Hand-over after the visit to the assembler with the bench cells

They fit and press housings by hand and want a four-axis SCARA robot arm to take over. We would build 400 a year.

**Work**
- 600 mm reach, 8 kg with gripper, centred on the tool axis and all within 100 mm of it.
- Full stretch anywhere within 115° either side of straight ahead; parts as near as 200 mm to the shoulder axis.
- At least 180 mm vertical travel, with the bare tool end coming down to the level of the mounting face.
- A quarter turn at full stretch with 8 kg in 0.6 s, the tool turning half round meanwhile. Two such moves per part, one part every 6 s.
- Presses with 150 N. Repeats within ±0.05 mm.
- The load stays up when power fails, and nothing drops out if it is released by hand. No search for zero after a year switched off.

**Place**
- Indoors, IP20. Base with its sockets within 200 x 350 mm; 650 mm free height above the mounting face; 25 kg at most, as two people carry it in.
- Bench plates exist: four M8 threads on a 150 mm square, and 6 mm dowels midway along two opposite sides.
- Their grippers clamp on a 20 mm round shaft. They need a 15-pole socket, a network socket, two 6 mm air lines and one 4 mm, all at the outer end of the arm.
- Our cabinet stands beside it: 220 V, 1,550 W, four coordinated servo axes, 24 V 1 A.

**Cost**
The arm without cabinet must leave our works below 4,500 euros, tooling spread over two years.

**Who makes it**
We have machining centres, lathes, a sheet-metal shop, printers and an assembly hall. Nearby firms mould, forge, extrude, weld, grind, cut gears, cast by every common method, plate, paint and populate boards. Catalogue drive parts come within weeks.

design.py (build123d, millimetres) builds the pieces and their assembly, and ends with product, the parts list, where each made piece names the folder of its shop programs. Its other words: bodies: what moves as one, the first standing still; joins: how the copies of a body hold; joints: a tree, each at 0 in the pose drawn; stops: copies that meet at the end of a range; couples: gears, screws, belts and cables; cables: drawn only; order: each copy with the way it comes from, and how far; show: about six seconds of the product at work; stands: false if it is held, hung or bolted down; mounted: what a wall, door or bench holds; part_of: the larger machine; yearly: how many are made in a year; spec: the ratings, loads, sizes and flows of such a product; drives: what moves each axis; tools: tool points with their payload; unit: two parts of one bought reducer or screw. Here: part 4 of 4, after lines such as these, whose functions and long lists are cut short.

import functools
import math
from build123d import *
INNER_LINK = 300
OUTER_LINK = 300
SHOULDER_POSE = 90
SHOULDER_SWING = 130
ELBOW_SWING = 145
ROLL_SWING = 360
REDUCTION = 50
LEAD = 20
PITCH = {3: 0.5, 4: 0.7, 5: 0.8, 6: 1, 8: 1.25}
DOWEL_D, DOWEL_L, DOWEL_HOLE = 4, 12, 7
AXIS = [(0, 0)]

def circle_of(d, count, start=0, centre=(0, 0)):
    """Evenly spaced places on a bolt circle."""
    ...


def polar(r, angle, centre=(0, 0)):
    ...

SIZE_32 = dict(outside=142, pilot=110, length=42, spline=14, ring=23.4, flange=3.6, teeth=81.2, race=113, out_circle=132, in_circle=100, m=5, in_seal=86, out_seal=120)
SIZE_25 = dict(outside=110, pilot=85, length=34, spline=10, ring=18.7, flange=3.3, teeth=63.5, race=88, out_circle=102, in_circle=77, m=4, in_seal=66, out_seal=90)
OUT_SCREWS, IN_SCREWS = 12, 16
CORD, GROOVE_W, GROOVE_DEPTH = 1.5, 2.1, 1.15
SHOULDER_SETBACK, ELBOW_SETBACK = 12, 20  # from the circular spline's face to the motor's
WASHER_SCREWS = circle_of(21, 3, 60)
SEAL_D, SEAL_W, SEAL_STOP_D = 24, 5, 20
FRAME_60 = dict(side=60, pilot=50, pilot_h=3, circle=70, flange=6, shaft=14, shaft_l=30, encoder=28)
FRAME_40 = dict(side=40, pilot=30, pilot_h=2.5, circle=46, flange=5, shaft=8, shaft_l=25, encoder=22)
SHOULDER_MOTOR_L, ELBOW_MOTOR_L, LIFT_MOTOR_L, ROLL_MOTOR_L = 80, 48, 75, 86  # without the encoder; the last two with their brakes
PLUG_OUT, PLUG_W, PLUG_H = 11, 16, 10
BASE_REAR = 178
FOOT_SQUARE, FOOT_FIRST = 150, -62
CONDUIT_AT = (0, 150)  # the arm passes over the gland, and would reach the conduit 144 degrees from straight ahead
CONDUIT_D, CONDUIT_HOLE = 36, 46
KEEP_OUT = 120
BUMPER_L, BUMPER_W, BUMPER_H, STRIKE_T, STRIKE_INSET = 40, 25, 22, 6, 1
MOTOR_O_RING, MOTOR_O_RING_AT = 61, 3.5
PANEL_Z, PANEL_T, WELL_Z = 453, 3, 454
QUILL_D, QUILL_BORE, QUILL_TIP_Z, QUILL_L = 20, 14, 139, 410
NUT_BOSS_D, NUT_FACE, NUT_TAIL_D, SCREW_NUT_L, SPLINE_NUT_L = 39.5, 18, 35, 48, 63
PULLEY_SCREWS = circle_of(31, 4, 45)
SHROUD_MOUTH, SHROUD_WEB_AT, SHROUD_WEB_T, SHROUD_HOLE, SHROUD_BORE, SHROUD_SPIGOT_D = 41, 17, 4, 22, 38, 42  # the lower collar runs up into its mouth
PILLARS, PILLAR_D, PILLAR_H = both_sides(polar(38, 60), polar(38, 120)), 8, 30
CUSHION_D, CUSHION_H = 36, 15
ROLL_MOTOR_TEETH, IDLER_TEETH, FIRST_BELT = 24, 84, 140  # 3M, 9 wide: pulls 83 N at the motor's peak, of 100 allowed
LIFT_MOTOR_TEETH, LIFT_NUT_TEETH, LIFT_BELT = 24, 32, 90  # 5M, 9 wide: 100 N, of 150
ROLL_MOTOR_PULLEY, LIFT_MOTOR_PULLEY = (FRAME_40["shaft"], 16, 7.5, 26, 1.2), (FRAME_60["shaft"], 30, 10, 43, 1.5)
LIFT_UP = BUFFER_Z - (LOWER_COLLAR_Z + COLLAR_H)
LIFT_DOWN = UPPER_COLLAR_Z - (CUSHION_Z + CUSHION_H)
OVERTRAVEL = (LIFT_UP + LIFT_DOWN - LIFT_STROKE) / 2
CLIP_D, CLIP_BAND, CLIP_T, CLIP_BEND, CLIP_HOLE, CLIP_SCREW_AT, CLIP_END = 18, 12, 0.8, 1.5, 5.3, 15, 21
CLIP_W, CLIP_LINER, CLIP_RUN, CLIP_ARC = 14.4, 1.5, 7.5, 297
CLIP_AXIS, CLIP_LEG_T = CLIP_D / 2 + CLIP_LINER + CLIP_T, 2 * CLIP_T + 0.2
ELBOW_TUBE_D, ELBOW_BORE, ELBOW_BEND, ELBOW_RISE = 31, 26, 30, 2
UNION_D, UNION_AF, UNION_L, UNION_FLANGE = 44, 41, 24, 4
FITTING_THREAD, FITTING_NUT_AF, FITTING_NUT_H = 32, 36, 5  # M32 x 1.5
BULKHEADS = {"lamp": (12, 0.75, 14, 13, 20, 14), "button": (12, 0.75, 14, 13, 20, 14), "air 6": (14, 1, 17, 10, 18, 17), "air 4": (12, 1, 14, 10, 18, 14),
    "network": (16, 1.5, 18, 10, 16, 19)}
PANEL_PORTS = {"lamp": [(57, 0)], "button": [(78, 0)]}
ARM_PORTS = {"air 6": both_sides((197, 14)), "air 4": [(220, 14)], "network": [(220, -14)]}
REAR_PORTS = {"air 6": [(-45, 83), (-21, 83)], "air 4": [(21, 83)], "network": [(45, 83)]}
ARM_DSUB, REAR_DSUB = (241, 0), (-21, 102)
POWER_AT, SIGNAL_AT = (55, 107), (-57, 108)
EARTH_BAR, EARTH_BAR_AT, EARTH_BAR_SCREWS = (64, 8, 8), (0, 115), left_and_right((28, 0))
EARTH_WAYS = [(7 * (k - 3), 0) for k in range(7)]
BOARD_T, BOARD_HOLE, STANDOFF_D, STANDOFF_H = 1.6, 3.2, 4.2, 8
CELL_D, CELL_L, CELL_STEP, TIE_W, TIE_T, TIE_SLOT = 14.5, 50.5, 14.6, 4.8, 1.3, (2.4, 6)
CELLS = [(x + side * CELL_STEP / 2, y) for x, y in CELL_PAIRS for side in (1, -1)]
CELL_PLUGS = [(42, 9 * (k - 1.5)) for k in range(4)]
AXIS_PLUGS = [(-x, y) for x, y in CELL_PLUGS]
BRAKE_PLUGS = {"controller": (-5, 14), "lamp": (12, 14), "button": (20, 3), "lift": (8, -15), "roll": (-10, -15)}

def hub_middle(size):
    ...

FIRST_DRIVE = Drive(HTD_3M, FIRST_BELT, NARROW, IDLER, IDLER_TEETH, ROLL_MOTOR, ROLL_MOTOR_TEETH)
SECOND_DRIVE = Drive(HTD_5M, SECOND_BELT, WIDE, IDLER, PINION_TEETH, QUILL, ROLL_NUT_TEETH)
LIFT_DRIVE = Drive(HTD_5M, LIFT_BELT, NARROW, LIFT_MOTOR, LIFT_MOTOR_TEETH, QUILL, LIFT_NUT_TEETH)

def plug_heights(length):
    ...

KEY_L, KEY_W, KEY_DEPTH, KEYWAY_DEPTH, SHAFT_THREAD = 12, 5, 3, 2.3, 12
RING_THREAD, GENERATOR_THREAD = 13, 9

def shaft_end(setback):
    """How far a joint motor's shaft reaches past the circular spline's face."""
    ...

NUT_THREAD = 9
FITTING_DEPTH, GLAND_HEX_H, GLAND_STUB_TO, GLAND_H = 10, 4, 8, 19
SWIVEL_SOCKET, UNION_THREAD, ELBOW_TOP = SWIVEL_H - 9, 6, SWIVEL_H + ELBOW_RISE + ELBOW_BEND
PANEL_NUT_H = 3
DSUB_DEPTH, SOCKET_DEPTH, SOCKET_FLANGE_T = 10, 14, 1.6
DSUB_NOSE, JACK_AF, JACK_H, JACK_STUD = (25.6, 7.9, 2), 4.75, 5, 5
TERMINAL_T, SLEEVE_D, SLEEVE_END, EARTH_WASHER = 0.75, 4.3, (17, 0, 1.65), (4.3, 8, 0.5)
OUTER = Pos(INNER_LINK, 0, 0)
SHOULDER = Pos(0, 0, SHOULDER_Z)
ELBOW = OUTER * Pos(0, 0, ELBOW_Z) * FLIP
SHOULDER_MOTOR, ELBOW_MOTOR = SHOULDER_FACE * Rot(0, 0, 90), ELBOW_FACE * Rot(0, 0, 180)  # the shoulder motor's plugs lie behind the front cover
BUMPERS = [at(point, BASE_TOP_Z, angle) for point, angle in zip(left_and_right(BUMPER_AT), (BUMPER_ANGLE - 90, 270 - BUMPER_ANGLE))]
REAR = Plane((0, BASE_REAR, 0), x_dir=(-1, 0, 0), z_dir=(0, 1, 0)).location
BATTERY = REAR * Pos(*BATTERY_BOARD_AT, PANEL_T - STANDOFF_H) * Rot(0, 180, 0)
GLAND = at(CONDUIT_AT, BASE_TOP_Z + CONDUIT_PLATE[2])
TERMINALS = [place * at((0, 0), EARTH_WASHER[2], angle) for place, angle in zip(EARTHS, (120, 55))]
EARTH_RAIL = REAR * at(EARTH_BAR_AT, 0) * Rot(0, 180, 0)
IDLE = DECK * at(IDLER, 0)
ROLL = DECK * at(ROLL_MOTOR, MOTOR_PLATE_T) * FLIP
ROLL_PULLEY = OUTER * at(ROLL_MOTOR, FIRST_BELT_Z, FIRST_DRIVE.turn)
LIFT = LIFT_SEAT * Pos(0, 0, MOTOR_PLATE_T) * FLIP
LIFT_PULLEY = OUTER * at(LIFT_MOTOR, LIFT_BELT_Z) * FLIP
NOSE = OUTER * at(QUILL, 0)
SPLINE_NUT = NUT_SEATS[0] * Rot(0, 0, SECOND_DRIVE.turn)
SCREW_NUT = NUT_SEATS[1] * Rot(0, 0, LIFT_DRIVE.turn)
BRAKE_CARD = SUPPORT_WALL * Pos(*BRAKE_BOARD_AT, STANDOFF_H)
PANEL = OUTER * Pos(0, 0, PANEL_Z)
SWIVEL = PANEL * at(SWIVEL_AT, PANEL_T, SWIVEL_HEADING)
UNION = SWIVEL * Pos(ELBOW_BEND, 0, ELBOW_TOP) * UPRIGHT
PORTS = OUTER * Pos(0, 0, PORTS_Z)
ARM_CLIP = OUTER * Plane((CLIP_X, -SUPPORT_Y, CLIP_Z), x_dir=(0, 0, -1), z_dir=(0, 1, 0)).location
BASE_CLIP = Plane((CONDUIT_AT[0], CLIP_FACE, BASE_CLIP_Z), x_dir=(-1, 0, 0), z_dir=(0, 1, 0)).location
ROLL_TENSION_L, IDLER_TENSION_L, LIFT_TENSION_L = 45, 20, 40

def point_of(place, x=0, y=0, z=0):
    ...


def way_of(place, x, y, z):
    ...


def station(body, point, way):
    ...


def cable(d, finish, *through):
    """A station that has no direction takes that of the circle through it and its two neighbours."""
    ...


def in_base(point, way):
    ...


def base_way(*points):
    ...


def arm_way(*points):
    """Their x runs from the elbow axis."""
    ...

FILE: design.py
RISE, FALL, AHEAD, LEFT, RIGHT = (0, 0, 1), (0, 0, -1), (1, 0, 0), (0, 1, 0), (0, -1, 0)
# The conduit is corrugated and hollow, and hangs free between its two swivels; drawn plain, its arch turning with the lower one
CONDUIT = [
    ("gland", point_of(GLAND, z=GLAND_STUB_TO + 1), RISE),
    ("gland", (-1, 146, 298), (0.04, -0.03, 1)),
    ("gland", (38, 136, 464), (0.48, -0.1, 0.88)),
    ("gland", (125, 120, 522), (1, -0.27, 0)),
    ("swivel", point_of(UNION, z=UNION_L + 8), way_of(UNION, *FALL)),
    ("swivel", point_of(UNION, z=UNION_THREAD + 1), way_of(UNION, *FALL))]
BOW = ((-18, -10, 395), (0.3, -0.35, -1))  # the bundle's free bow under the swivel
LOOSE = 1.25  # how far the bundle spreads where nothing grips it


def through_conduit(across, out):
    """A lead's way from the clip in the base to that in the outer arm, at its place in the packed bundle. Nothing grips it in between, so it twists over 0.8 m."""
    bend = ELBOW_BEND * (1 - math.sqrt(0.5))
    lower = [("base", point_of(BASE_CLIP, 0, side * CLIP_W / 2, CLIP_AXIS), RISE) for side in (-1, 1)]
    upper = [("outer arm", point_of(ARM_CLIP, 0, side * CLIP_W / 2, CLIP_AXIS), AHEAD) for side in (1, -1)]
    free = [*CONDUIT[:-1], ("swivel", UNION.position, CONDUIT[-1][2]), ("swivel", point_of(SWIVEL, bend, 0, ELBOW_TOP - bend), way_of(SWIVEL, -1, 0, -1)),
            ("swivel", point_of(SWIVEL, z=ELBOW_TOP - ELBOW_BEND), FALL), ("swivel", point_of(SWIVEL, z=-FITTING_DEPTH), FALL), ("outer arm", point_of(OUTER, *BOW[0]), BOW[1])]
    stations, side = [], Vector(LEFT)
    for part, spread in ((lower, 1), (free, LOOSE), (upper, 1)):
        for body, point, way in part:
            way = Vector(way).normalized()
            side = (side - way * side.dot(way)).normalized()
            stations.append(station(body, Vector(point) + (side * across + way.cross(side) * out) * spread, way))
    return stations


def behind_rear(point, depth, shift=(0, 0)):
    return in_base(point_of(REAR, point[0] + shift[0], point[1] + shift[1], PANEL_T - depth), RIGHT)


def crimped(body, terminal, way):
    """The end of a lead that leaves (1) or enters (-1) a ring terminal."""
    return station(body, point_of(terminal, *SLEEVE_END), way_of(terminal, way, 0, 0))


def plug(body, motor, frame, length, which, way):
    """The end of a lead on the power plug (0) or the encoder plug (1) of a motor; way is in the motor's own axes."""
    middle = Vector(-frame["side"] / 2 - PLUG_OUT / 2, 0, plug_heights(length)[which])
    end = middle - Vector(way[0] * PLUG_OUT / 2, way[1] * PLUG_W / 2, way[2] * PLUG_H / 2)
    return station(body, point_of(motor, *end), way_of(motor, *way))


def on_board(body, board, point, way):
    return station(body, point_of(board, *point, BOARD_T), way_of(board, 0, 0, way))


def under_panel(kind):
    return station("outer arm", point_of(PANEL, *PANEL_PORTS[kind][0], PANEL_T - BULKHEADS[kind][4]), RISE)


def under_ports(point, depth):
    return station("outer arm", point_of(PORTS, *point, -depth), RISE)


def earth_way(k, way):
    """The end of a conductor that leaves (1) or enters (-1) a way of the earth bar."""
    return in_base(point_of(EARTH_RAIL, *EARTH_WAYS[k], EARTH_BAR[2]), way_of(EARTH_RAIL, 0, 0, way))


def harness():
    arm = "outer arm"

    def power(x, y, depth=SOCKET_DEPTH):
        return behind_rear(POWER_AT, depth, (x, y))

    def core(x, y):
        """Where a motor's earth core leaves its sleeve."""
        return in_base(power(x, y, SOCKET_DEPTH + 3)[1], AHEAD)

    def signal(x, y):
        return behind_rear(SIGNAL_AT, SOCKET_DEPTH, (x, y))

    def rear_port(kind, k):
        return behind_rear(REAR_PORTS[kind][k], BULKHEADS[kind][4])

    def arm_port(kind, k):
        return under_ports(ARM_PORTS[kind][k], BULKHEADS[kind][4])

    def brake_plug(name, way=1):
        return on_board(arm, BRAKE_CARD, BRAKE_PLUGS[name], way)

    def axis_plug(k):
        return on_board("base", BATTERY, AXIS_PLUGS[k], 1)

    def battery_pin(k):
        return in_base(point_of(REAR, SIGNAL_AT[0] + 2.2 * (k - 1.5), SIGNAL_AT[1] + 7.5, PANEL_T - SOCKET_DEPTH), LEFT)

    # Each lead from the rear panel to the base, the conduit or J1 has a loop, 20 longer than it needs when the panel is laid down behind the base
    leads = [
        # J1, plugged in through the front cover's opening
        cable(4.5, "orange rubber", power(0, -6),
              *base_way((-57, 78, 93), (-55, 53, 83), (-48, 28, 51), (-39, 49, 22), (-39, 75, 41), (-47, 58, 74), (-50, 16, 82), (-32, -28, 76)),
              plug("base", SHOULDER_MOTOR, FRAME_60, SHOULDER_MOTOR_L, 0, RIGHT)),
        cable(4, "green rubber", signal(0, -6), *base_way((60, 110, 92), (54, 54, 75), (47, 32, 47), (38, 51, 16), (40, 78, 35), (46, 64, 64), (45, -1, 69), (38, -17, 64)),
              plug("base", SHOULDER_MOTOR, FRAME_60, SHOULDER_MOTOR_L, 1, LEFT)),
        # J2
        cable(4.5, "orange rubber", power(-5, -2), *base_way((-50, 118, 99), (-47, 102, 87), (-35, 96, 60), (-19, 118, 48), (-8, 150, 92)), *through_conduit(0.2, 7.2),
              *arm_way((56, -18, 369), (57, -35, 314)), plug(arm, ELBOW_MOTOR, FRAME_60, ELBOW_MOTOR_L, 0, LEFT)),
        cable(4, "green rubber", signal(5, -2), *base_way((47, 150, 103), (51, 102, 84), (34, 89, 59), (15, 111, 54), (2, 148, 93)), *through_conduit(-0.5, -1.9),
              *arm_way((68, -27, 357), (76, -16, 337)), plug(arm, ELBOW_MOTOR, FRAME_60, ELBOW_MOTOR_L, 1, AHEAD)),
        # J3
        cable(4.5, "orange rubber", power(0, 4), *base_way((-55, 132, 114), (-51, 94, 90), (-48, 98, 69), (-25, 147, 68), (-9, 155, 91)), *through_conduit(4.5, 5.7),
              *arm_way((43, -15, 373), (74, -6, 395)), plug(arm, LIFT, FRAME_60, LIFT_MOTOR_L, 0, AHEAD)),
        cable(4, "green rubber", signal(0, 4), *base_way((53, 139, 106), (53, 113, 104), (50, 85, 70), (29, 122, 58), (14, 143, 78)), *through_conduit(-1.5, -7.4),
              *arm_way((57, -30, 350), (95, -35, 373)), plug(arm, LIFT, FRAME_60, LIFT_MOTOR_L, 1, RIGHT)),
        # J4
        cable(4.5, "orange rubber", power(5, 0), *base_way((-53, 119, 105), (-42, 98, 87), (-30, 115, 56), (-16, 156, 71)), *through_conduit(7, 1.9),
              *arm_way((52, -13, 365), (63, -8, 351)), plug(arm, ROLL, FRAME_40, ROLL_MOTOR_L, 0, RIGHT)),
        cable(4, "green rubber", signal(-5, 0), *base_way((52, 79, 75), (51, 86, 58), (1, 153, 93)), *through_conduit(3.5, -0.7), *arm_way((61, 3, 356)),
              plug(arm, ROLL, FRAME_40, ROLL_MOTOR_L, 1, RIGHT)),
        # brake outputs and 24 V
        cable(4, "grey rubber", signal(-4.5, -5), *base_way((57, 114, 97), (43, 89, 78), (23, 91, 53), (14, 116, 48), (2, 157, 90)), *through_conduit(7.1, -2.5),
              *arm_way((56, 1, 375), (47, -3, 408)), brake_plug("controller", -1)),
        # user lines
        cable(6, "black rubber", behind_rear(REAR_DSUB, DSUB_DEPTH), *base_way((30, 107, 96), (33, 99, 59), (21, 135, 44), (7, 154, 91)), *through_conduit(3.2, -5.6),
              *arm_way((88, -47, 354), (128, -40, 362), (208, -23, 367)), under_ports(ARM_DSUB, DSUB_DEPTH)),
        cable(5, "blue rubber", rear_port("network", 0), *base_way((-50, 123, 44), (-33, 114, 21), (-1, 116, 29), (-3, 149, 80)), *through_conduit(-0.8, 2.6),
              *arm_way((130, -45, 380), (150, -42, 375)), arm_port("network", 0)),
        cable(6, "blue plastic", rear_port("air 6", 0), *base_way((45, 126, 92), (38, 81, 85), (17, 75, 66), (3, 91, 57), (5, 141, 88)), *through_conduit(-5.1, -4),
              *arm_way((67, -34, 363), (105, 18, 375), (139, 41, 367), (182, 26, 368)), arm_port("air 6", 0)),
        cable(6, "blue plastic", rear_port("air 6", 1), *base_way((13, 120, 93), (-7, 72, 84), (-13, 68, 61), (-12, 85, 42), (-2, 139, 78)), *through_conduit(-6.2, 1.9),
              *arm_way((72, -38, 371), (150, -41, 368), (189, -21, 375)), arm_port("air 6", 1)),
        cable(4, "blue plastic", rear_port("air 4", 0), *base_way((-33, 99, 91), (-19, 96, 53), (-9, 137, 73)), *through_conduit(-3.9, 6.4),
              *arm_way((80, -4, 409), (96, 18, 408), (170, 33, 373)), arm_port("air 4", 0)),
        # earth: from the power socket to the bar, and from there to the base, the four motors and the outer arm
        cable(2.5, "yellow rubber", power(-5, 6), *base_way((-36, 153, 115)), earth_way(0, -1)),
        cable(2.5, "yellow rubber", earth_way(1, 1), *base_way((-29, 143, 116), (-43, 132, 116), (-68, 63, 114), (-50, 55, 115), (-30, 76, 117)),
              crimped("base", TERMINALS[0], -1)),
        cable(1.6, "yellow rubber", core(0, 4), *base_way((-12, 157, 114)), earth_way(2, -1)),
        cable(1.6, "yellow rubber", core(5, 0), *base_way((-46, 162, 109), (-26, 158, 109)), earth_way(3, -1)),
        cable(1.6, "yellow rubber", core(-5, -2), *base_way((-22, 163, 107)), earth_way(4, -1)),
        cable(1.6, "yellow rubber", core(0, -6), *base_way((-21, 165, 105)), earth_way(5, -1)),
        cable(2.5, "yellow rubber", earth_way(6, 1), *base_way((19, 116, 95), (17, 106, 76), (-8, 129, 47), (-11, 151, 72)), *through_conduit(3, 2.5),
              *arm_way((54, -19, 362)), crimped(arm, TERMINALS[1], -1)),
        # from the brake board
        cable(2.5, "grey rubber", brake_plug("lamp"), *arm_way((55, 0, 426)), under_panel("lamp")),
        cable(2.5, "grey rubber", brake_plug("button"), *arm_way((76, 0, 426)), under_panel("button")),
        cable(3, "black rubber", brake_plug("lift"), *arm_way((29, 13, 427)), plug(arm, LIFT, FRAME_60, LIFT_MOTOR_L, 0, LEFT)),
        cable(3, "black rubber", brake_plug("roll"), *arm_way((9, 7, 351)), plug(arm, ROLL, FRAME_40, ROLL_MOTOR_L, 0, AHEAD)),
        # from the battery board to the encoders' cores
        cable(2, "red rubber", axis_plug(0), *base_way((13, 143, 56), (58, 145, 119)), battery_pin(0)),
        cable(2, "red rubber", axis_plug(1), *base_way((27, 135, 64), (53, 134, 95)), battery_pin(1)),
        cable(2, "red rubber", axis_plug(2), *base_way((56, 146, 90), (51, 153, 106)), battery_pin(2)),
        cable(2, "red rubber", axis_plug(3), *base_way((45, 150, 60), (52, 158, 115)), battery_pin(3))]
    for k, cell_plug in enumerate(CELL_PLUGS):
        tip = Vector(CELLS[k][0], CELL_L / 2, BOARD_T + CELL_D / 2)
        loop = in_base(point_of(BATTERY, tip.X + 6, tip.Y + 5, 24 + 2 * k), way_of(BATTERY, 0.5, -0.5, 0.7))
        leads.append(cable(1.2, "red rubber", in_base(point_of(BATTERY, *tip), RISE), loop, on_board("base", BATTERY, cell_plug, -1)))
    return leads


# ================================================================ product
def each(name, count, first=1):
    return [f"{name}-{k}" for k in range(first, first + count)]


def one(*names):
    return [f"{name}-1" for name in names]


def made(name, material, finish):
    return {name: {"folder": name.lower().replace(" ", "_"), "material": material, "finish": finish}}


def bought(what, *names, **more):
    return {name: {"bought": what, **more} for name in names}


def thread(d, start, end, points=AXIS, male=False, pitch=None):
    return [{"male": male, "d": d, "pitch": pitch or PITCH[d], "from": [x, y, start], "to": [x, y, end]} for x, y in points]


def motor(joint, what, frame, grams):
    shaft = {"threads": thread(4, frame["shaft_l"], frame["shaft_l"] - SHAFT_THREAD)} if frame is FRAME_60 else {}
    return {**bought(what, f"{joint} stator", finish="black paint", grams=grams[0]), **bought(what, f"{joint} rotor", finish="steel", grams=grams[1], **shaft),
        **bought(what, f"{joint} encoder", finish="black plastic", grams=grams[2])}


def reducer(joint, number, size, setback, grams):
    what, top = f"strain wave reducer, hat type with crossed roller bearing, size {number}, {REDUCTION}:1", size["length"] - size["flange"]
    threads = {"bearing inner ring": thread(size["m"], size["spline"], size["spline"] + RING_THREAD - 1, circle_of(size["in_circle"], IN_SCREWS, 11.25)),
               "bearing outer ring": thread(size["m"], top, top - RING_THREAD, circle_of(size["out_circle"], OUT_SCREWS)),
               "wave generator": thread(3, shaft_end(setback), shaft_end(setback) - GENERATOR_THREAD, WASHER_SCREWS)}
    return {f"{joint} {part}": {"bought": what, "finish": "steel", "material": "bearing steel 100Cr6", "grams": mass, "threads": threads.get(part, [])} for part,
        mass in zip(REDUCER_PARTS, grams)}


def stock_pulley(name, drive, teeth, size, grams):
    bore, r, z = size[0] / 2, size[1] / 2, hub_middle(size)
    return bought(f"timing pulley {drive.form['name']}, {teeth} teeth, for a {drive.width} mm belt, bore {size[0]}, flanged", name, finish="aluminium", grams=grams,
        threads=[{"male": False, "d": 4, "pitch": PITCH[4], "from": [r * x, r * y, z], "to": [bore * x, bore * y, z]} for x, y in ((1, 0), (0, -1))])


def panel_part(kind, name, nut, what, finish, grams):
    d, pitch, _, _, depth, _ = BULKHEADS[kind]
    return {**bought(what, name, finish=finish, grams=grams, threads=thread(d, 0, -depth, male=True, pitch=pitch)),
            **bought(f"panel nut M{d} x {pitch}", nut, finish="nickel", material="brass C360", threads=thread(d, 0, PANEL_NUT_H, pitch=pitch))}


def belt(name, drive, grams):
    return bought(f"timing belt {drive.form['name']}, {drive.width} wide, endless, {drive.teeth * drive.form['pitch']} long, {drive.teeth} teeth, glass cords", name,
        finish="black rubber", material="rubber CR", grams=grams)


REDUCER_PARTS = ("circular spline", "bearing inner ring", "bearing outer ring", "flexspline", "wave generator")
MOTOR_PARTS = ("stator", "rotor", "encoder")
CAST, BAR, SHEET = "aluminium A356", "aluminium 6061-T6", "aluminium 5052-H32"
STEEL_PLATE, TURNING = "mild steel S235", "free-cutting steel 11SMnPb30"
GREY, BLACK = "#c3c6bf paint", "blackened steel"
BALL_SCREW_SPLINE = f"ball screw spline with two rotary nuts, shaft {QUILL_D} x {QUILL_L}, bore {QUILL_BORE}, lead {LEAD}, ring groove at the top"
SWIVEL_ELBOW = f"swivelling 90 degree conduit elbow M{FITTING_THREAD} x 1.5, polyamide"
SWIVEL_GLAND = f"low swivelling straight conduit gland M{FITTING_THREAD} x 1.5, polyamide"
P_CLIP = f"P-clip {CLIP_D} mm, band {CLIP_BAND} wide, rubber-lined steel, M5"
FITTING = thread(FITTING_THREAD, 0, -FITTING_DEPTH, male=True, pitch=1.5)

PIECES = {
    **made("Base", CAST, GREY), **made("Inner arm", CAST, GREY), **made("Outer arm frame", CAST, GREY), **made("Cover", "ABS", "#f4f4f6 plastic"),
    **made("Front cover", SHEET, "#d6d6d4 paint"), **made("Arm cap", SHEET, GREY), **made("Shoulder ring", BAR, "#1b1b1d paint"), **made("Nut shroud", BAR, "#d2d3d0 paint"),
    **made("Elbow flange", BAR, "aluminium"), **made("Nut bracket", BAR, "aluminium"), **made("Motor bridge", BAR, "aluminium"), **made("Idler holder", BAR, "aluminium"),
    **made("Roll nut pulley", BAR, "aluminium"), **made("Lift nut pulley", BAR, "aluminium"), **made("Idler pulley", BAR, "aluminium"),
    **made("Elbow motor flange", BAR, "aluminium"), **made("Idler flange", BAR, "aluminium"),
    **made("Rear panel", SHEET, "aluminium"), **made("User panel", SHEET, "aluminium"), **made("Panel support", SHEET, "aluminium"), **made("Port bracket", SHEET, "aluminium"),
    **made("Conduit plate", SHEET, "aluminium"), **made("Belly plate", SHEET, GREY),
    **made("Roll motor plate", STEEL_PLATE, "zinc steel"), **made("Lift motor plate", STEEL_PLATE, "zinc steel"),
    **made("Generator washer", TURNING, BLACK), **made("Stop collar", TURNING, "nickel"), **made("Tension post", TURNING, BLACK), **made("Stop pin", "alloy steel 42CrMo4", BLACK),
    **made("Idler shaft", "steel C45", "steel"), **made("Idler spacer", TURNING, "steel"), **made("Idler washer", TURNING, BLACK),
    **made("Stop buffer", "rubber NBR", "black rubber"), **made("Battery board", "FR4", "green plastic"), **made("Brake board", "FR4", "green plastic"),
    **made("Strike plate", STEEL_PLATE, BLACK), **made("Buffer seat", BAR, "aluminium"),

    **motor("Shoulder", "AC servo motor 400 W, 1.27 N m, 3.8 N m peak, 220 V 2.4 A, flange 60, 17-bit absolute encoder", FRAME_60, (820, 340, 90)),
    **motor("Elbow", "AC servo motor 200 W, 0.64 N m, 1.9 N m peak, 220 V 1.5 A, flange 60, 17-bit absolute encoder", FRAME_60, (540, 220, 90)),
    **motor("Lift", "AC servo motor 200 W with 24 V brake, 0.64 N m, 1.9 N m peak, 220 V 1.5 A, flange 60, 17-bit absolute encoder", FRAME_60, (880, 260, 90)),
    **motor("Roll", "AC servo motor 100 W with 24 V brake, 0.32 N m, 0.95 N m peak, 220 V 1.1 A, flange 40, 17-bit absolute encoder", FRAME_40, (480, 130, 40)),
    **reducer("Shoulder", 32, SIZE_32, SHOULDER_SETBACK, (430, 760, 1000, 310, 400)), **reducer("Elbow", 25, SIZE_25, ELBOW_SETBACK, (180, 350, 450, 150, 170)),
    **bought(BALL_SCREW_SPLINE, "Quill", finish="chrome", material="hardened shaft steel", grams=500), **bought(BALL_SCREW_SPLINE, "Nut bearing ring", finish="steel", grams=170),
    **bought(BALL_SCREW_SPLINE, "Spline nut", finish="steel", grams=340, threads=thread(4, NUT_FACE, NUT_FACE - NUT_THREAD, PULLEY_SCREWS)),
    **bought(BALL_SCREW_SPLINE, "Ball screw nut", finish="steel", grams=270, threads=thread(4, NUT_FACE, NUT_FACE - NUT_THREAD, PULLEY_SCREWS)),
    **stock_pulley("Roll motor pulley", FIRST_DRIVE, ROLL_MOTOR_TEETH, ROLL_MOTOR_PULLEY, 14), **stock_pulley("Lift motor pulley", LIFT_DRIVE, LIFT_MOTOR_TEETH, LIFT_MOTOR_PULLEY, 48),
    **belt("First roll belt", FIRST_DRIVE, 9), **belt("Second roll belt", SECOND_DRIVE, 19), **belt("Lift belt", LIFT_DRIVE, 15),
    **bought("BEARING 6001", "Idler bearing inner ring", "Idler bearing outer ring"),
    **bought(f"radial shaft seal {FRAME_60['shaft']} x {SEAL_D} x {SEAL_W}, NBR", "Shaft seal", finish="black rubber", material="rubber NBR", grams=3),
    **{f"{joint} {side}put O-ring": {"bought": f"ORING {size[side + '_seal']}x{CORD}"} for joint, size in (("Shoulder", SIZE_32), ("Elbow", SIZE_25)) for side in ("in", "out")},
    **bought(f"ORING {MOTOR_O_RING}x{CORD}", "Motor flange O-ring"),
    **bought("parallel key DIN6885 A 5 x 5 x 12, steel C45", "Generator key", "Lift key", finish="steel", grams=2.1),
    **bought("parallel key DIN6885 A 4 x 4 x 12, steel C45", "Idler key", finish="steel", grams=1.4),
    **bought(f"polyurethane block buffer {BUMPER_W} x {BUMPER_H} x {BUMPER_L}, 95 Shore A, with a fixing hole", "Shoulder buffer", finish="black rubber", material="TPU", grams=25),
    **bought(f"polyurethane buffer sleeve {SHROUD_HOLE} x {CUSHION_D} x {CUSHION_H}, 80 Shore A", "Quill buffer", finish="black rubber", material="TPU", grams=11),
    **bought("round wire snap ring DIN 7993 A20, on a shaft 20, wire 2", "Quill snap ring", finish="steel", material="spring steel", grams=1.44),

    **bought(SWIVEL_ELBOW, "Swivel socket", finish="black plastic", material="PA6", grams=12, threads=FITTING),
    **bought(SWIVEL_ELBOW, "Conduit elbow", finish="black plastic", material="PA6", grams=18,
        threads=[{**FITTING[0], "from": [ELBOW_BEND, 0, ELBOW_TOP], "to": [ELBOW_BEND + UNION_THREAD, 0, ELBOW_TOP]}]),
    **bought(f"conduit union nut M{FITTING_THREAD} x 1.5, polyamide", "Conduit union", finish="black plastic", material="PA6", grams=12,
        threads=thread(FITTING_THREAD, 0, UNION_THREAD, pitch=1.5)),
    **bought(SWIVEL_GLAND, "Conduit gland", finish="black plastic", material="PA6", grams=9, threads=FITTING),
    **bought(SWIVEL_GLAND, "Gland sleeve", finish="black plastic", material="PA6", grams=9),
    **bought(f"locknut M{FITTING_THREAD} x 1.5, brass", "Conduit locknut", finish="nickel", grams=13, threads=thread(FITTING_THREAD, 0, FITTING_NUT_H, pitch=1.5)),
    **bought("rectangular connector size 3A, bulkhead housing, 12 pins and a leading earth contact, 400 V 10 A, wires to 2.5 mm2", "Power socket", finish="zinc steel", grams=45),
    **bought("bayonet flange socket MIL-DTL-26482, shell 14, 19 pins, 7.5 A, wires to 0.6 mm2", "Signal socket", finish="nickel", grams=20),
    **bought(f"brass earth bar {EARTH_BAR[1]} x {EARTH_BAR[2]}, {len(EARTH_WAYS)} ways, with clamp screws", "Earth bar", finish="brass", material="brass C360", grams=31,
        threads=thread(4, 0, EARTH_BAR[2], EARTH_BAR_SCREWS)),
    **bought(P_CLIP, "Harness clip", finish="zinc steel", material="zinc steel", grams=7.3, flexible=True),
    **bought(P_CLIP, "Harness clip liner", finish="black rubber", material="rubber", grams=1.9, flexible=True),
    **bought("D-sub jack post, 4-40 UNC inside, stud M3 x 5, brass", "User socket screw", finish="nickel", grams=0.9, threads=thread(3, 0, -JACK_STUD, male=True)),
    **bought("D-sub DA-15 socket, 0.5 A a pin", "User socket", finish="nickel", grams=10),
    **panel_part("lamp", "Lamp", "Lamp nut", "LED pilot lamp 24 V 20 mA, amber, 12 mm", "#e8a030 plastic", 5),
    **panel_part("button", "Brake release button", "Button nut", "panel push button, momentary, 24 V 2 A, 12 mm", "white plastic", 5),
    **panel_part("air 6", "Large air union", "Large union nut", "push-in bulkhead union for 6 mm tube, 10 bar", "nickel", 22),
    **panel_part("air 4", "Small air union", "Small union nut", "push-in bulkhead union for 4 mm tube, 10 bar", "nickel", 16),
    **panel_part("network", "Network socket", "Network socket nut", "M12 X-coded network socket, M16 panel thread", "nickel", 20),
    **bought("lithium thionyl chloride cell ER14505, 3.6 V 2.4 Ah, not rechargeable, with lead and plug", "Encoder cell", finish="purple plastic", grams=18),
    **bought("polyamide cable tie 4.8 x 200, tail cut off", "Cell tie", finish="white plastic", material="PA6", grams=1),
    **bought("insulated ring terminal M4, 1.5 mm2", "Earth terminal", finish="tin", material="copper", grams=1),
    **bought("serrated lock washer DIN6798 A 4.3", "Earth washer", finish="zinc steel", grams=0.1),

    # The floor bolts are M8 x 30, and go on into the bench, which isn't drawn
    **bought("socket cap bolt M8 to suit the bench, drawn down to the bench's face", "Floor bolt", finish=BLACK, hosted=True, threads=thread(8, 0, -16, male=True)),
    **bought("ISO7089 M8", "Floor washer", finish=BLACK), **bought("ISO7089 M8", "Elbow stop washer"), **bought("ISO4762 M8x16", "Elbow stop screw", finish="stainless steel"),
    **bought("ISO4762 M5x35", "Shoulder spline screw"), **bought("ISO4762 M5x20", "Shoulder output screw", "Bridge screw", "Support screw"),
    **bought("ISO4762 M5x16", "Elbow flange screw", "Idler end screw"), **bought("ISO4762 M5x12", "Lift plate screw"), **bought("ISO7380 M5x10", "Harness clip screw"),
    **bought("ISO4762 M4x55", "Bracket screw"), **bought("ISO4762 M4x50", "Port bracket screw"),
    **bought("ISO4762 M4x25", "Elbow spline screw", "Buffer screw"), **bought("ISO4762 M4x20", "Elbow output screw", "Cover foot screw"),
    **bought("ISO4762 M4x16", "Ring screw", "Nut flange screw", "Holder screw", "Motor flange screw"),
    **bought("ISO4762 M4x12", "Conduit plate screw", "Joint motor screw", "Shaft end screw", "Nut pulley screw", "Collar screw", "Cover screw", "Roll plate screw"),
    **bought("ISO4762 M4x10", "Front cover screw", "Rear panel screw", finish="stainless steel"), **bought("ISO4762 M4x10", "Quill motor screw"),
    **bought("ISO4762 M4x8", "Earth screw"), **bought("ISO4762 M3x10", "Generator screw"),
    **bought("ISO7380 M4x10", "Earth bar screw"), **bought("ISO7380 M4x8", "Arm cap screw"), **bought("ISO7380 M3x8", "Belly plate screw", "Shroud screw"),
    **bought("ISO7380 M3x6", "Board screw", "User panel screw", "Power socket screw", "Cover ear screw"), **bought("ISO7380 M3x5", "Socket screw"),
    **bought(f"ISO4017 M4x{ROLL_TENSION_L}", "Roll tension screw"), **bought(f"ISO4017 M4x{IDLER_TENSION_L}", "Idler tension screw"),
    **bought(f"ISO4017 M4x{LIFT_TENSION_L}", "Lift tension screw"), **bought("ISO4032 M4", "Tension locknut"),
    **bought("ISO4026 M4x4", "Pulley set screw"), **bought("ISO4026 M4x6", "Lift pulley set screw"), **bought(f"ISO2338 {DOWEL_D}x{DOWEL_L}", "Bracket dowel", "Ring dowel"),
    **bought("STANDOFF M3x8", "Board standoff"),
    **bought("ISO7089 M4", "Clamp washer"), **bought("ISO7089 M5", "Lift plate washer", "Harness clip washer"),
    **bought("large or penny washer ISO7093 M3, 9 x 0.8, zinc steel", "Cover ear washer", finish="zinc steel", material="mild steel", grams=0.35),
    **bought(f"aluminium round spacer M4 x {PILLAR_H}, plain, outside {PILLAR_D}", "Port bracket spacer", finish="aluminium", grams=2.9),
}


def input_shaft(joint, k):
    """What turns with the motor of the first (1) or second (2) joint."""
    return [*one(f"{joint} rotor", f"{joint} wave generator"), f"Generator key-{k}", f"Generator washer-{k}", f"Shaft end screw-{k}", *each("Generator screw", 3, 3 * k - 2)]


def output_side(joint):
    return [*one(f"{joint} flexspline", f"{joint} bearing outer ring", f"{joint} output O-ring"), *each(f"{joint} output screw", OUT_SCREWS)]


def clip(k):
    return [f"Harness clip-{k}", f"Harness clip liner-{k}"]


def clip_screw(k):
    return [f"Harness clip washer-{k}", f"Harness clip screw-{k}"]


PANEL_FITTINGS, PANEL_FITTING_NUTS = one("Lamp", "Brake release button"), one("Lamp nut", "Button nut")
PORT_FITTINGS = [*one("Small air union", "Network socket"), *each("Large air union", 2)]
PORT_FITTING_NUTS = [*one("Small union nut", "Network socket nut"), *each("Large union nut", 2)]
BODIES = {
    "base": one("Base"),
    "shoulder rotor": input_shaft("Shoulder", 1),
    "inner arm": [*one("Inner arm", "Arm cap", "Arm cap screw", "Stop pin"), *output_side("Shoulder"), *output_side("Elbow"),
        *each("Elbow stop washer", 2), *each("Elbow stop screw", 2)],
    "outer arm": [
        *one("Outer arm frame", "Elbow flange", "Elbow stator", "Elbow encoder", "Elbow circular spline", "Elbow bearing inner ring", "Elbow input O-ring"), "Shaft seal-2",
        *one("Elbow motor flange", "Motor flange O-ring"), *each("Motor flange screw", 4),
        *each("Elbow spline screw", IN_SCREWS), *each("Joint motor screw", 4, 5), *each("Elbow flange screw", 4),
        *one("Nut bracket", "Belly plate", "Nut shroud", "Stop buffer", "Buffer seat", "Quill buffer"), *each("Nut bearing ring", 2), *each("Nut flange screw", 12), *each("Bracket dowel", 2),
        *each("Bracket screw", 4), *each("Belly plate screw", 4), *each("Shroud screw", 4),
        *one("Port bracket", "User socket"), *each("Port bracket spacer", 4), *each("Port bracket screw", 4), *each("User socket screw", 2), *PORT_FITTINGS, *PORT_FITTING_NUTS,
        *one("Idler holder", "First roll belt", "Second roll belt", "Lift belt"), *each("Idler bearing outer ring", 2), *each("Clamp washer", 7),
        *each("Holder screw", 4), *each("Tension post", 2), *each("Idler tension screw", 2),
        *one("Roll motor plate", "Roll stator", "Roll encoder", "Motor bridge", "Roll tension screw"), *each("Tension locknut", 3), *each("Roll plate screw", 3),
        *each("Quill motor screw", 6), *each("Bridge screw", 2),
        *one("Lift motor plate", "Lift stator", "Lift encoder"), *each("Lift tension screw", 2), *each("Lift plate washer", 2), *each("Lift plate screw", 2),
        "Earth washer-2", "Earth terminal-2", "Earth screw-2", *clip(1), *clip_screw(1), *each("Cover ear washer", 2), *each("Cover ear screw", 2),
        *one("Brake board", "Cover", "User panel", "Cover foot screw", "Swivel socket"), "Conduit locknut-2", *each("Panel support", 2), *each("Support screw", 4),
        *each("Board standoff", 4, 5), *each("Board screw", 4, 5), *each("Cover screw", 4), *each("User panel screw", 4), *PANEL_FITTINGS, *PANEL_FITTING_NUTS],
    "elbow rotor": input_shaft("Elbow", 2),
    "spline nut": [*one("Spline nut", "Roll nut pulley"), *each("Nut pulley screw", 4)],
    "quill": [*one("Quill", "Quill snap ring"), *each("Stop collar", 2), *each("Collar screw", 2)],
    "screw nut": [*one("Ball screw nut", "Lift nut pulley"), *each("Nut pulley screw", 4, 5)],
    "idler": [*one("Idler shaft", "Idler spacer", "Idler key", "Idler pulley", "Idler washer", "Idler end screw"), *each("Idler flange", 2),
        *each("Idler bearing inner ring", 2)],
    "roll rotor": [*one("Roll rotor", "Roll motor pulley"), *each("Pulley set screw", 2)],
    "lift rotor": [*one("Lift rotor", "Lift motor pulley", "Lift key"), *each("Lift pulley set screw", 2)],
    "swivel": one("Conduit elbow", "Conduit union"),
    "gland": one("Gland sleeve"),
}


def hinge(name, parent, body, place, **more):
    return {"name": name, "type": "hinge", "on": parent, "moves": body, "at": list(place.position), "axis": [0, 0, 1], **more}


def put(copies, way=None, travel=30):
    return {"put": [copies] if isinstance(copies, str) else copies, **({"from": list(way), "travel": travel} if way else {})}


def group(name, steps, way, travel):
    """What is built aside, and then put in."""
    return [{"group": name, "steps": steps}, put(f"@{name}", way, travel)]


def reducer_steps(joint, parts, up, down):
    """A reducer on its flange; up is the way that the motor's shaft points."""
    return [put(f"{joint} input O-ring-1", up), put([f"{joint} {part}-1" for part in parts], up, 50), put(each(f"{joint} spline screw", IN_SCREWS), down, 55)]


def motor_steps(joint, k, down):
    return [put(f"Shaft seal-{k}", down), put([f"{joint} {part}-1" for part in MOTOR_PARTS], down, 60), put(each("Joint motor screw", 4, 4 * k - 3), down, 120)]


def generator_steps(k, up):
    return [put(f"Generator key-{k}", up, 50), put(f"Generator washer-{k}", up, 40), put([f"Shaft end screw-{k}", *each("Generator screw", 3, 3 * k - 2)], up, 45)]


def from_side(copies, place):
    """Two set screws."""
    return [put(copy, way_of(place, *way), 25) for copy, way in zip(copies, (AHEAD, RIGHT))]


# Each is then set by its tension screws to over half its peak pull, and clamped: first roll belt 43 N a span, second 135 N, lift belt 55 N.
# Screws that turn or shake (drives, pulleys, collars, stops) go in with medium threadlocker; the cover's seven go in dry, to 0.3 N m.
ORDER = [
    put("Base-1"), put("Ring dowel-1", RISE),
    *group("shoulder drive", [put("Shoulder ring-1"), *reducer_steps("Shoulder", REDUCER_PARTS, RISE, FALL), *motor_steps("Shoulder", 1, FALL), *generator_steps(1, RISE)], RISE, 130),
    put(each("Ring screw", 12), RISE, 70), put(each("Floor washer", 4), RISE, 20), put(each("Floor bolt", 4), RISE, 35),
    *[step for k, place in enumerate(BUMPERS, 1) for step in group(f"buffer {k}", [put(f"Shoulder buffer-{k}"), put(f"Strike plate-{k}", way_of(place, *AHEAD))], RISE, 30)],
    put(each("Buffer screw", 2), RISE, 35),
    *group("conduit foot", [put("Conduit plate-1"), put(one("Conduit gland", "Gland sleeve"), RISE), put("Conduit locknut-1", FALL)], RISE, 30),
    put(each("Conduit plate screw", 4), RISE, 45),
    *[put(copy, FALL, 12) for copy in one("Earth washer", "Earth terminal", "Earth screw")], put("Earth washer-3", RISE), put("Earth screw-3", RISE),
    put("Shoulder output O-ring-1", RISE),
    *group("inner link", [put("Inner arm-1"), put("Stop pin-1", FALL, 45), put(each("Elbow stop washer", 2), RISE),
        put(each("Elbow stop screw", 2), RISE)], RISE, 60), put(each("Shoulder output screw", OUT_SCREWS), RISE),
    put("Elbow output O-ring-1", RISE),
    *group("outer link", [
        put("Outer arm frame-1"), put(each("Bracket dowel", 2), RISE), put(each("Tension post", 2), RISE, 35),
        *group("elbow joint", [put("Elbow flange-1"), *reducer_steps("Elbow", REDUCER_PARTS[:-1], FALL, RISE)], FALL, 60), put(each("Elbow flange screw", 4), RISE, 45)], RISE, 40),
    put(each("Elbow output screw", OUT_SCREWS), FALL, 70), put("Arm cap-1", FALL), put("Arm cap screw-1", FALL),
    *group("elbow drive", [put("Elbow motor flange-1"), put("Motor flange O-ring-1", FALL), *motor_steps("Elbow", 2, RISE), put("Elbow wave generator-1", FALL),
        *generator_steps(2, FALL)], RISE, 60), put(each("Motor flange screw", 4), RISE, 100),
    *[put(f"{name}-2", RISE) for name in ("Earth washer", "Earth terminal", "Earth screw")],

    # The quill goes in with its spline nut on it; the screw nut waits on its keeper tube, and is wound on from the top when the bracket stands.
    put(one("Nut bearing ring", "Spline nut", "Quill"), RISE, 145), put(each("Nut flange screw", 6), RISE, 40),
    put("Roll nut pulley-1", RISE, 280), put(each("Nut pulley screw", 4), RISE, 35),
    *group("roll drive", [
        put("Roll motor plate-1"), put([f"Roll {part}-1" for part in MOTOR_PARTS], RISE, 45), put(each("Quill motor screw", 2), RISE, 120),
        put("Roll motor pulley-1", FALL), *from_side(each("Pulley set screw", 2), ROLL_PULLEY), {"put": one("First roll belt"), "in_place": "threaded"}], RISE, 60),
    put(each("Clamp washer", 3, 5), RISE, 120), put(each("Roll plate screw", 3), RISE, 120),

    *group("idler", [
        put("Idler holder-1"), put(["Idler bearing outer ring-2", "Idler bearing inner ring-2"], RISE), put("Idler spacer-1", FALL),
        put(["Idler bearing outer ring-1", "Idler bearing inner ring-1"], FALL),
        *group("pinion", [put("Idler shaft-1"), put("Idler flange-1", RISE), put("Idler flange-2", FALL, 45)], RISE, 45),
        put("Idler key-1", AHEAD, 20), put("Idler pulley-1", FALL), put("Idler washer-1", FALL), put("Idler end screw-1", FALL)], RISE, 60),
    put(each("Clamp washer", 4), RISE), put(each("Holder screw", 4), RISE, 35),
    put(each("Tension locknut", 2), RISE), put(each("Idler tension screw", 2), AHEAD, 22),
    {"put": one("Second roll belt"), "in_place": "threaded"},
    put("Nut bracket-1", RISE, 295), put(each("Bracket screw", 4), RISE, 75),
    {**put(["Nut bearing ring-2", "Ball screw nut-1"], RISE, 280), "lead": LEAD, "at": list(SCREW_NUT.position)}, put(each("Nut flange screw", 6, 7), RISE, 40),
    put("Lift nut pulley-1", RISE, 220), put(each("Nut pulley screw", 4, 5), RISE),
    *group("bridge", [put("Motor bridge-1"), put("Tension locknut-3", AHEAD), put("Roll tension screw-1", AHEAD, 50)], RISE, 120), put(each("Bridge screw", 2), RISE, 110),
    *group("lift drive", [
        put("Lift motor plate-1"), put([f"Lift {part}-1" for part in MOTOR_PARTS], RISE, 45), put(each("Quill motor screw", 4, 3), RISE, 120),
        put("Lift key-1", AHEAD, 20), put("Lift motor pulley-1", FALL), *from_side(each("Lift pulley set screw", 2), LIFT_PULLEY)], RISE, 60),
    put(each("Lift plate washer", 2), RISE), put(each("Lift plate screw", 2), RISE), {"put": one("Lift belt"), "in_place": "threaded"}, put(each("Lift tension screw", 2), AHEAD, 45),
    put(each("Port bracket spacer", 4), RISE, 40), *group("bottom stop", [put("Buffer seat-1"), put("Quill buffer-1", RISE)], RISE, 210),
    *group("ports", [put("Port bracket-1"), put(PORT_FITTINGS, RISE), put(PORT_FITTING_NUTS, FALL), put("User socket-1", RISE), put(each("User socket screw", 2), RISE)], RISE, 205),
    put(each("Port bracket screw", 4), RISE, 55),

    *group("belly", [put("Belly plate-1"), put("Nut shroud-1", FALL), put(each("Shroud screw", 4), RISE), put("Stop buffer-1", FALL)], FALL, 95), put(each("Belly plate screw", 4), FALL, 45),
    # The upper collar is slid down past the groove, and drawn back up over the ring before it is clamped.
    put("Stop collar-1", FALL, 40), put("Stop collar-2", RISE, 20), put("Quill snap ring-1", RISE, 15), put(each("Collar screw", 2), AHEAD),
    *group("board support", [put("Panel support-1"), put(each("Board standoff", 4, 5), LEFT), put("Brake board-1", RIGHT), put(each("Board screw", 4, 5), RIGHT)], RISE, 140),
    *group("clip support", [put("Panel support-2"), put(clip(1), LEFT), *[put(copy, LEFT) for copy in clip_screw(1)]], RISE, 140), put(each("Support screw", 4), RISE, 200),
    *group("user panel", [
        put("User panel-1"), put(PANEL_FITTINGS, RISE), put(PANEL_FITTING_NUTS, FALL), put(one("Swivel socket", "Conduit elbow"), RISE), put("Conduit locknut-2", FALL)], RISE, 190),
    put(each("User panel screw", 4), RISE, 80),

    # The leads are now led through the swivel and the slack clip, and plugged in with the arm open, and the clip is tightened; the order lists solid pieces only
    # The cover comes down with their tails through its window. They are drawn through the conduit into the base, and clipped there with the rear panel lying before it.
    put("Cover-1", RISE, 280), put(each("Cover screw", 4) + one("Cover foot screw"), RISE, 200), put(each("Cover ear washer", 2), RISE), put(each("Cover ear screw", 2), RISE),
    put("Conduit union-1", way_of(UNION, *RISE)), put(clip(2), LEFT, 45), *[put(copy, LEFT, 45) for copy in clip_screw(2)],
    *group("rear panel", [
        put("Rear panel-1"), put(each("Board standoff", 4), LEFT), put(one("Power socket", "Signal socket") + ["User socket-2"], LEFT),
        put(each("Power socket screw", 2) + each("Socket screw", 4) + each("User socket screw", 2, 3), LEFT),
        put("Earth bar-1", RIGHT), put(each("Earth bar screw", 2), LEFT),
        put([*each("Large air union", 2, 3), "Small air union-2", "Network socket-2"], LEFT),
        put([*each("Large union nut", 2, 3), "Small union nut-2", "Network socket nut-2"], RIGHT),
        *group("battery", [put("Battery board-1"), *[put(cell, RIGHT) for cell in each("Encoder cell", 4)], {"put": each("Cell tie", 2), "in_place": "tied"}], RIGHT, 30),
        put(each("Board screw", 4), RIGHT)], LEFT, 40),
    put(each("Rear panel screw", 7), LEFT), put("Front cover-1", RIGHT), put(each("Front cover screw", 7), RIGHT),
]


def keeps_out(shoulder, elbow):
    """Whether the outer arm stays out of the zone round the conduit, and the quill out of that round the base and its plugs."""
    joint = Vector(polar(INNER_LINK, shoulder))
    way, to_gland = Vector(polar(1, shoulder + elbow)), Vector(CONDUIT_AT) - joint
    quill, beside = joint + way * OUTER_LINK, to_gland - way * min(max(to_gland.dot(way), 0), OUTER_LINK)
    return beside.length >= KEEP_OUT and not (abs(quill.X) < KEEP_OUT and 0 < quill.Y < BASE_REAR + KEEP_OUT)


def elbow_range(shoulder):
    """How far the controller lets the elbow fold each way, in whole degrees."""
    return [side * next(k for k in range(ELBOW_SWING + 1) if k == ELBOW_SWING or not keeps_out(shoulder, side * (k + 1))) for side in (-1, 1)]


def reach_to(shoulder, elbow, roll):
    """A move of the arm; the conduit draws its two swivels after it."""
    low, high = elbow_range(shoulder)
    elbow = min(max(elbow, low), high)

    def heading(angle):
        x, y = polar(INNER_LINK, angle)
        return math.degrees(math.atan2(CONDUIT_AT[1] - y, CONDUIT_AT[0] - x)) % 360

    arch = round(heading(shoulder) - heading(0))
    return {"shoulder": shoulder, "elbow": elbow, "roll": roll, "gland": arch, "swivel": arch - shoulder - elbow}


SHOULDER_RANGE = [-SHOULDER_POSE - SHOULDER_SWING, SHOULDER_SWING - SHOULDER_POSE]
product = {
    "name": "Four-axis SCARA robot, 600 mm reach, 8 kg",
    "yearly": 400,
    "pieces": PIECES,
    "bodies": BODIES,
    "joins": [
        ["Shaft seal-1", "Shoulder ring-1", "press"], ["Shaft seal-2", "Elbow motor flange-1", "press"], ["Ring dowel-1", "Base-1", "press"],
        *[[copy, "Outer arm frame-1", "press"] for copy in each("Bracket dowel", 2) + each("Tension post", 2)], ["Stop pin-1", "Inner arm-1", "press"],
        *[[copy, "Idler holder-1", "press"] for copy in each("Idler bearing outer ring", 2)],
        *[[copy, "Idler shaft-1", "press"] for copy in each("Idler flange", 2)],
        *[[copy, "Rear panel-1", "press"] for copy in each("Board standoff", 4)], *[[copy, "Panel support-1", "press"] for copy in each("Board standoff", 4, 5)],
        *[[copy, "Quill-1", "clamp"] for copy in each("Stop collar", 2)], ["Quill snap ring-1", "Quill-1", "snap"],
        ["Stop buffer-1", "Nut shroud-1", "glue"], ["Quill buffer-1", "Buffer seat-1", "glue"], *[[f"Strike plate-{k}", f"Shoulder buffer-{k}", "glue"] for k in (1, 2)],
        *[[f"Cell tie-{k}", copy, "tie"] for k in (1, 2) for copy in one("Battery board") + each("Encoder cell", 2, 2 * k - 1)],
    ],
    # The ranges of shoulder and elbow are the controller's; their stops meet 1 and 2 degrees further on. The lift's runs from stop to stop.
    # With the shoulder more than 65 degrees from straight ahead, the controller also keeps the elbow from folding right back to the conduit: "keep_out" in the spec.
    "joints": [
        hinge("shoulder", "base", "inner arm", SHOULDER, range=SHOULDER_RANGE),
        hinge("elbow", "inner arm", "outer arm", ELBOW, range=[-ELBOW_SWING, ELBOW_SWING]),
        hinge("roll", "outer arm", "spline nut", SPLINE_NUT, range=[-ROLL_SWING, ROLL_SWING]),
        {"name": "lift", "type": "slide", "on": "spline nut", "moves": "quill", "at": list(SPLINE_NUT.position), "axis": [0, 0, 1], "range": [-LIFT_DOWN, LIFT_UP]},
        hinge("shoulder rotor", "base", "shoulder rotor", SHOULDER), hinge("elbow rotor", "outer arm", "elbow rotor", ELBOW),
        hinge("screw nut", "outer arm", "screw nut", SCREW_NUT), hinge("lift rotor", "outer arm", "lift rotor", LIFT),
        hinge("idler", "outer arm", "idler", IDLE), hinge("roll rotor", "outer arm", "roll rotor", ROLL),
        hinge("swivel", "outer arm", "swivel", SWIVEL, slack=True), hinge("gland", "base", "gland", GLAND, slack=True),
    ],
    "stops": [{"joint": "lift", "at": LIFT_UP, "between": ["Stop collar-1", "Stop buffer-1"]},
        {"joint": "lift", "at": -LIFT_DOWN, "between": ["Stop collar-2", "Quill buffer-1"]}],
    "couples": [
        {"follows": "shoulder rotor", "drive": "shoulder", "ratio": -REDUCTION, "between": one("Shoulder wave generator", "Shoulder flexspline"), "unit": True},
        {"follows": "elbow rotor", "drive": "elbow", "ratio": REDUCTION, "between": one("Elbow wave generator", "Elbow flexspline"), "unit": True},
        {"follows": "screw nut", "drive": "lift", "ratio": -360 / LEAD, "between": one("Ball screw nut", "Quill"), "unit": True},
        {"follows": "lift rotor", "drive": "screw nut", "between": one("Lift motor pulley", "Lift nut pulley"), "belt": "Lift belt-1"},
        {"follows": "idler", "drive": "roll", "between": one("Idler shaft", "Roll nut pulley"), "belt": "Second roll belt-1"},
        {"follows": "roll rotor", "drive": "idler", "between": one("Roll motor pulley", "Idler pulley"), "belt": "First roll belt-1"},
    ],
    "drives": [
        {"joint": "shoulder", "by": one("Shoulder stator", "Shoulder rotor"), "rated": 47, "peak": 140, "speed": 420},
        {"joint": "elbow", "by": one("Elbow stator", "Elbow rotor"), "rated": 24, "peak": 70, "speed": 660},
        {"joint": "lift", "by": one("Lift stator", "Lift rotor"), "rated": 220, "peak": 650, "speed": 1100, "brake": True, "with": "roll"},
        {"joint": "roll", "by": one("Roll stator", "Roll rotor"), "rated": 2.9, "peak": 8.8, "speed": 2700, "brake": True},
    ],
    "tools": [{"on": "Quill-1", "at": list(point_of(NOSE, z=QUILL_TIP_Z)), "payload_kg": 8}],
    # The cabinet holds the four drivers, the 24 V supply with its 1 A fuse, the mains breaker, and the two-channel stop circuit, which cuts drivers and brakes.
    # Rails:  motor bus, 310 V from 220 V mains, 1,550 W at most, by the power socket, which carries only the twelve phases (10 A a pin) and earth
    #         24 V 1 A for brakes and lamp, and 5 V 0.6 A for the encoders, by the signal socket (15 of its 19 pins)
    #         3.6 V 0.1 mA from the four cells, by the battery board, while the cabinet is off
    # Earth: 1.5 mm2 from the power socket's leading contact to the earth bar; from there, one to a way, the four motors' cores and 1.5 mm2 each to base and outer arm
    # The leads in the conduit are loose, greased ETFE cores in braided sleeves, as in robots' harnesses: thinner than sheathed cable, and made to twist; the grease ends short of the two clips.
    # J1 motor, 2.4 A, 7.2 A peak: driver 1, orange 4 x 0.75 mm2 in the base
    # J2 and J3 motors, 1.5 A, 4.6 A peak; J4 motor, 1.1 A, 3.3 A peak: drivers 2 to 4, orange 4 x 0.5 mm2 each, through the conduit
    # Encoders: the drivers' serial inputs, green 3 pairs each (5 V, data, battery); the red leads from the battery board are spliced in behind the signal socket
    # J3 and J4 brakes, 0.3 A each: brake outputs 3 and 4, grey 5 cores to the brake board (XH 5-way), black 2 cores from there (XH 2-way, both wired alike)
    # Release button and lamp: brake board, grey 2 cores each, on plugs that fit nowhere else (button XH 3-way, lamp PH 2-way)
    # User lines: black 15 cores, blue network cable, two 6 mm and one 4 mm air tube, from the rear panel to the port bracket
    "cables": [cable(CONDUIT_D, "black plastic", *[station(*point) for point in CONDUIT]), *harness()],
    "order": ORDER,
    "show": [
        {"move": reach_to(-25, -70, 95), "seconds": 0.9}, {"move": {"lift": -150}, "seconds": 0.5}, {"move": {"lift": LIFT_UP - OVERTRAVEL}, "seconds": 0.5},
        {"move": reach_to(-135, 75, -120), "seconds": 1.4}, {"move": {"lift": OVERTRAVEL - LIFT_DOWN}, "seconds": 0.5}, {"move": {"roll": 60}, "seconds": 0.5},
        {"move": {"lift": 0}, "seconds": 0.5}, {"move": reach_to(0, 0, 0), "seconds": 1.2},
    ],
    "stands": False,
    "mounted": ["Base-1"],
    "part_of": "robot cell",
    "spec": {"grams": 19500, "volts": 220, "watts": 1550, "ip": 20, "mates": [["Base-1", f"holes {FOOT_SQUARE}"]],
             "loads": [{"on": "Quill-1", "newtons": 150, "way": [0, 0, 1], "at": list(point_of(NOSE, z=QUILL_TIP_Z))}],
             "keep_out": [{"shoulder": angle, "elbow": elbow_range(angle)} for angle in range(SHOULDER_RANGE[0], SHOULDER_RANGE[1] + 1, 10)]},
}
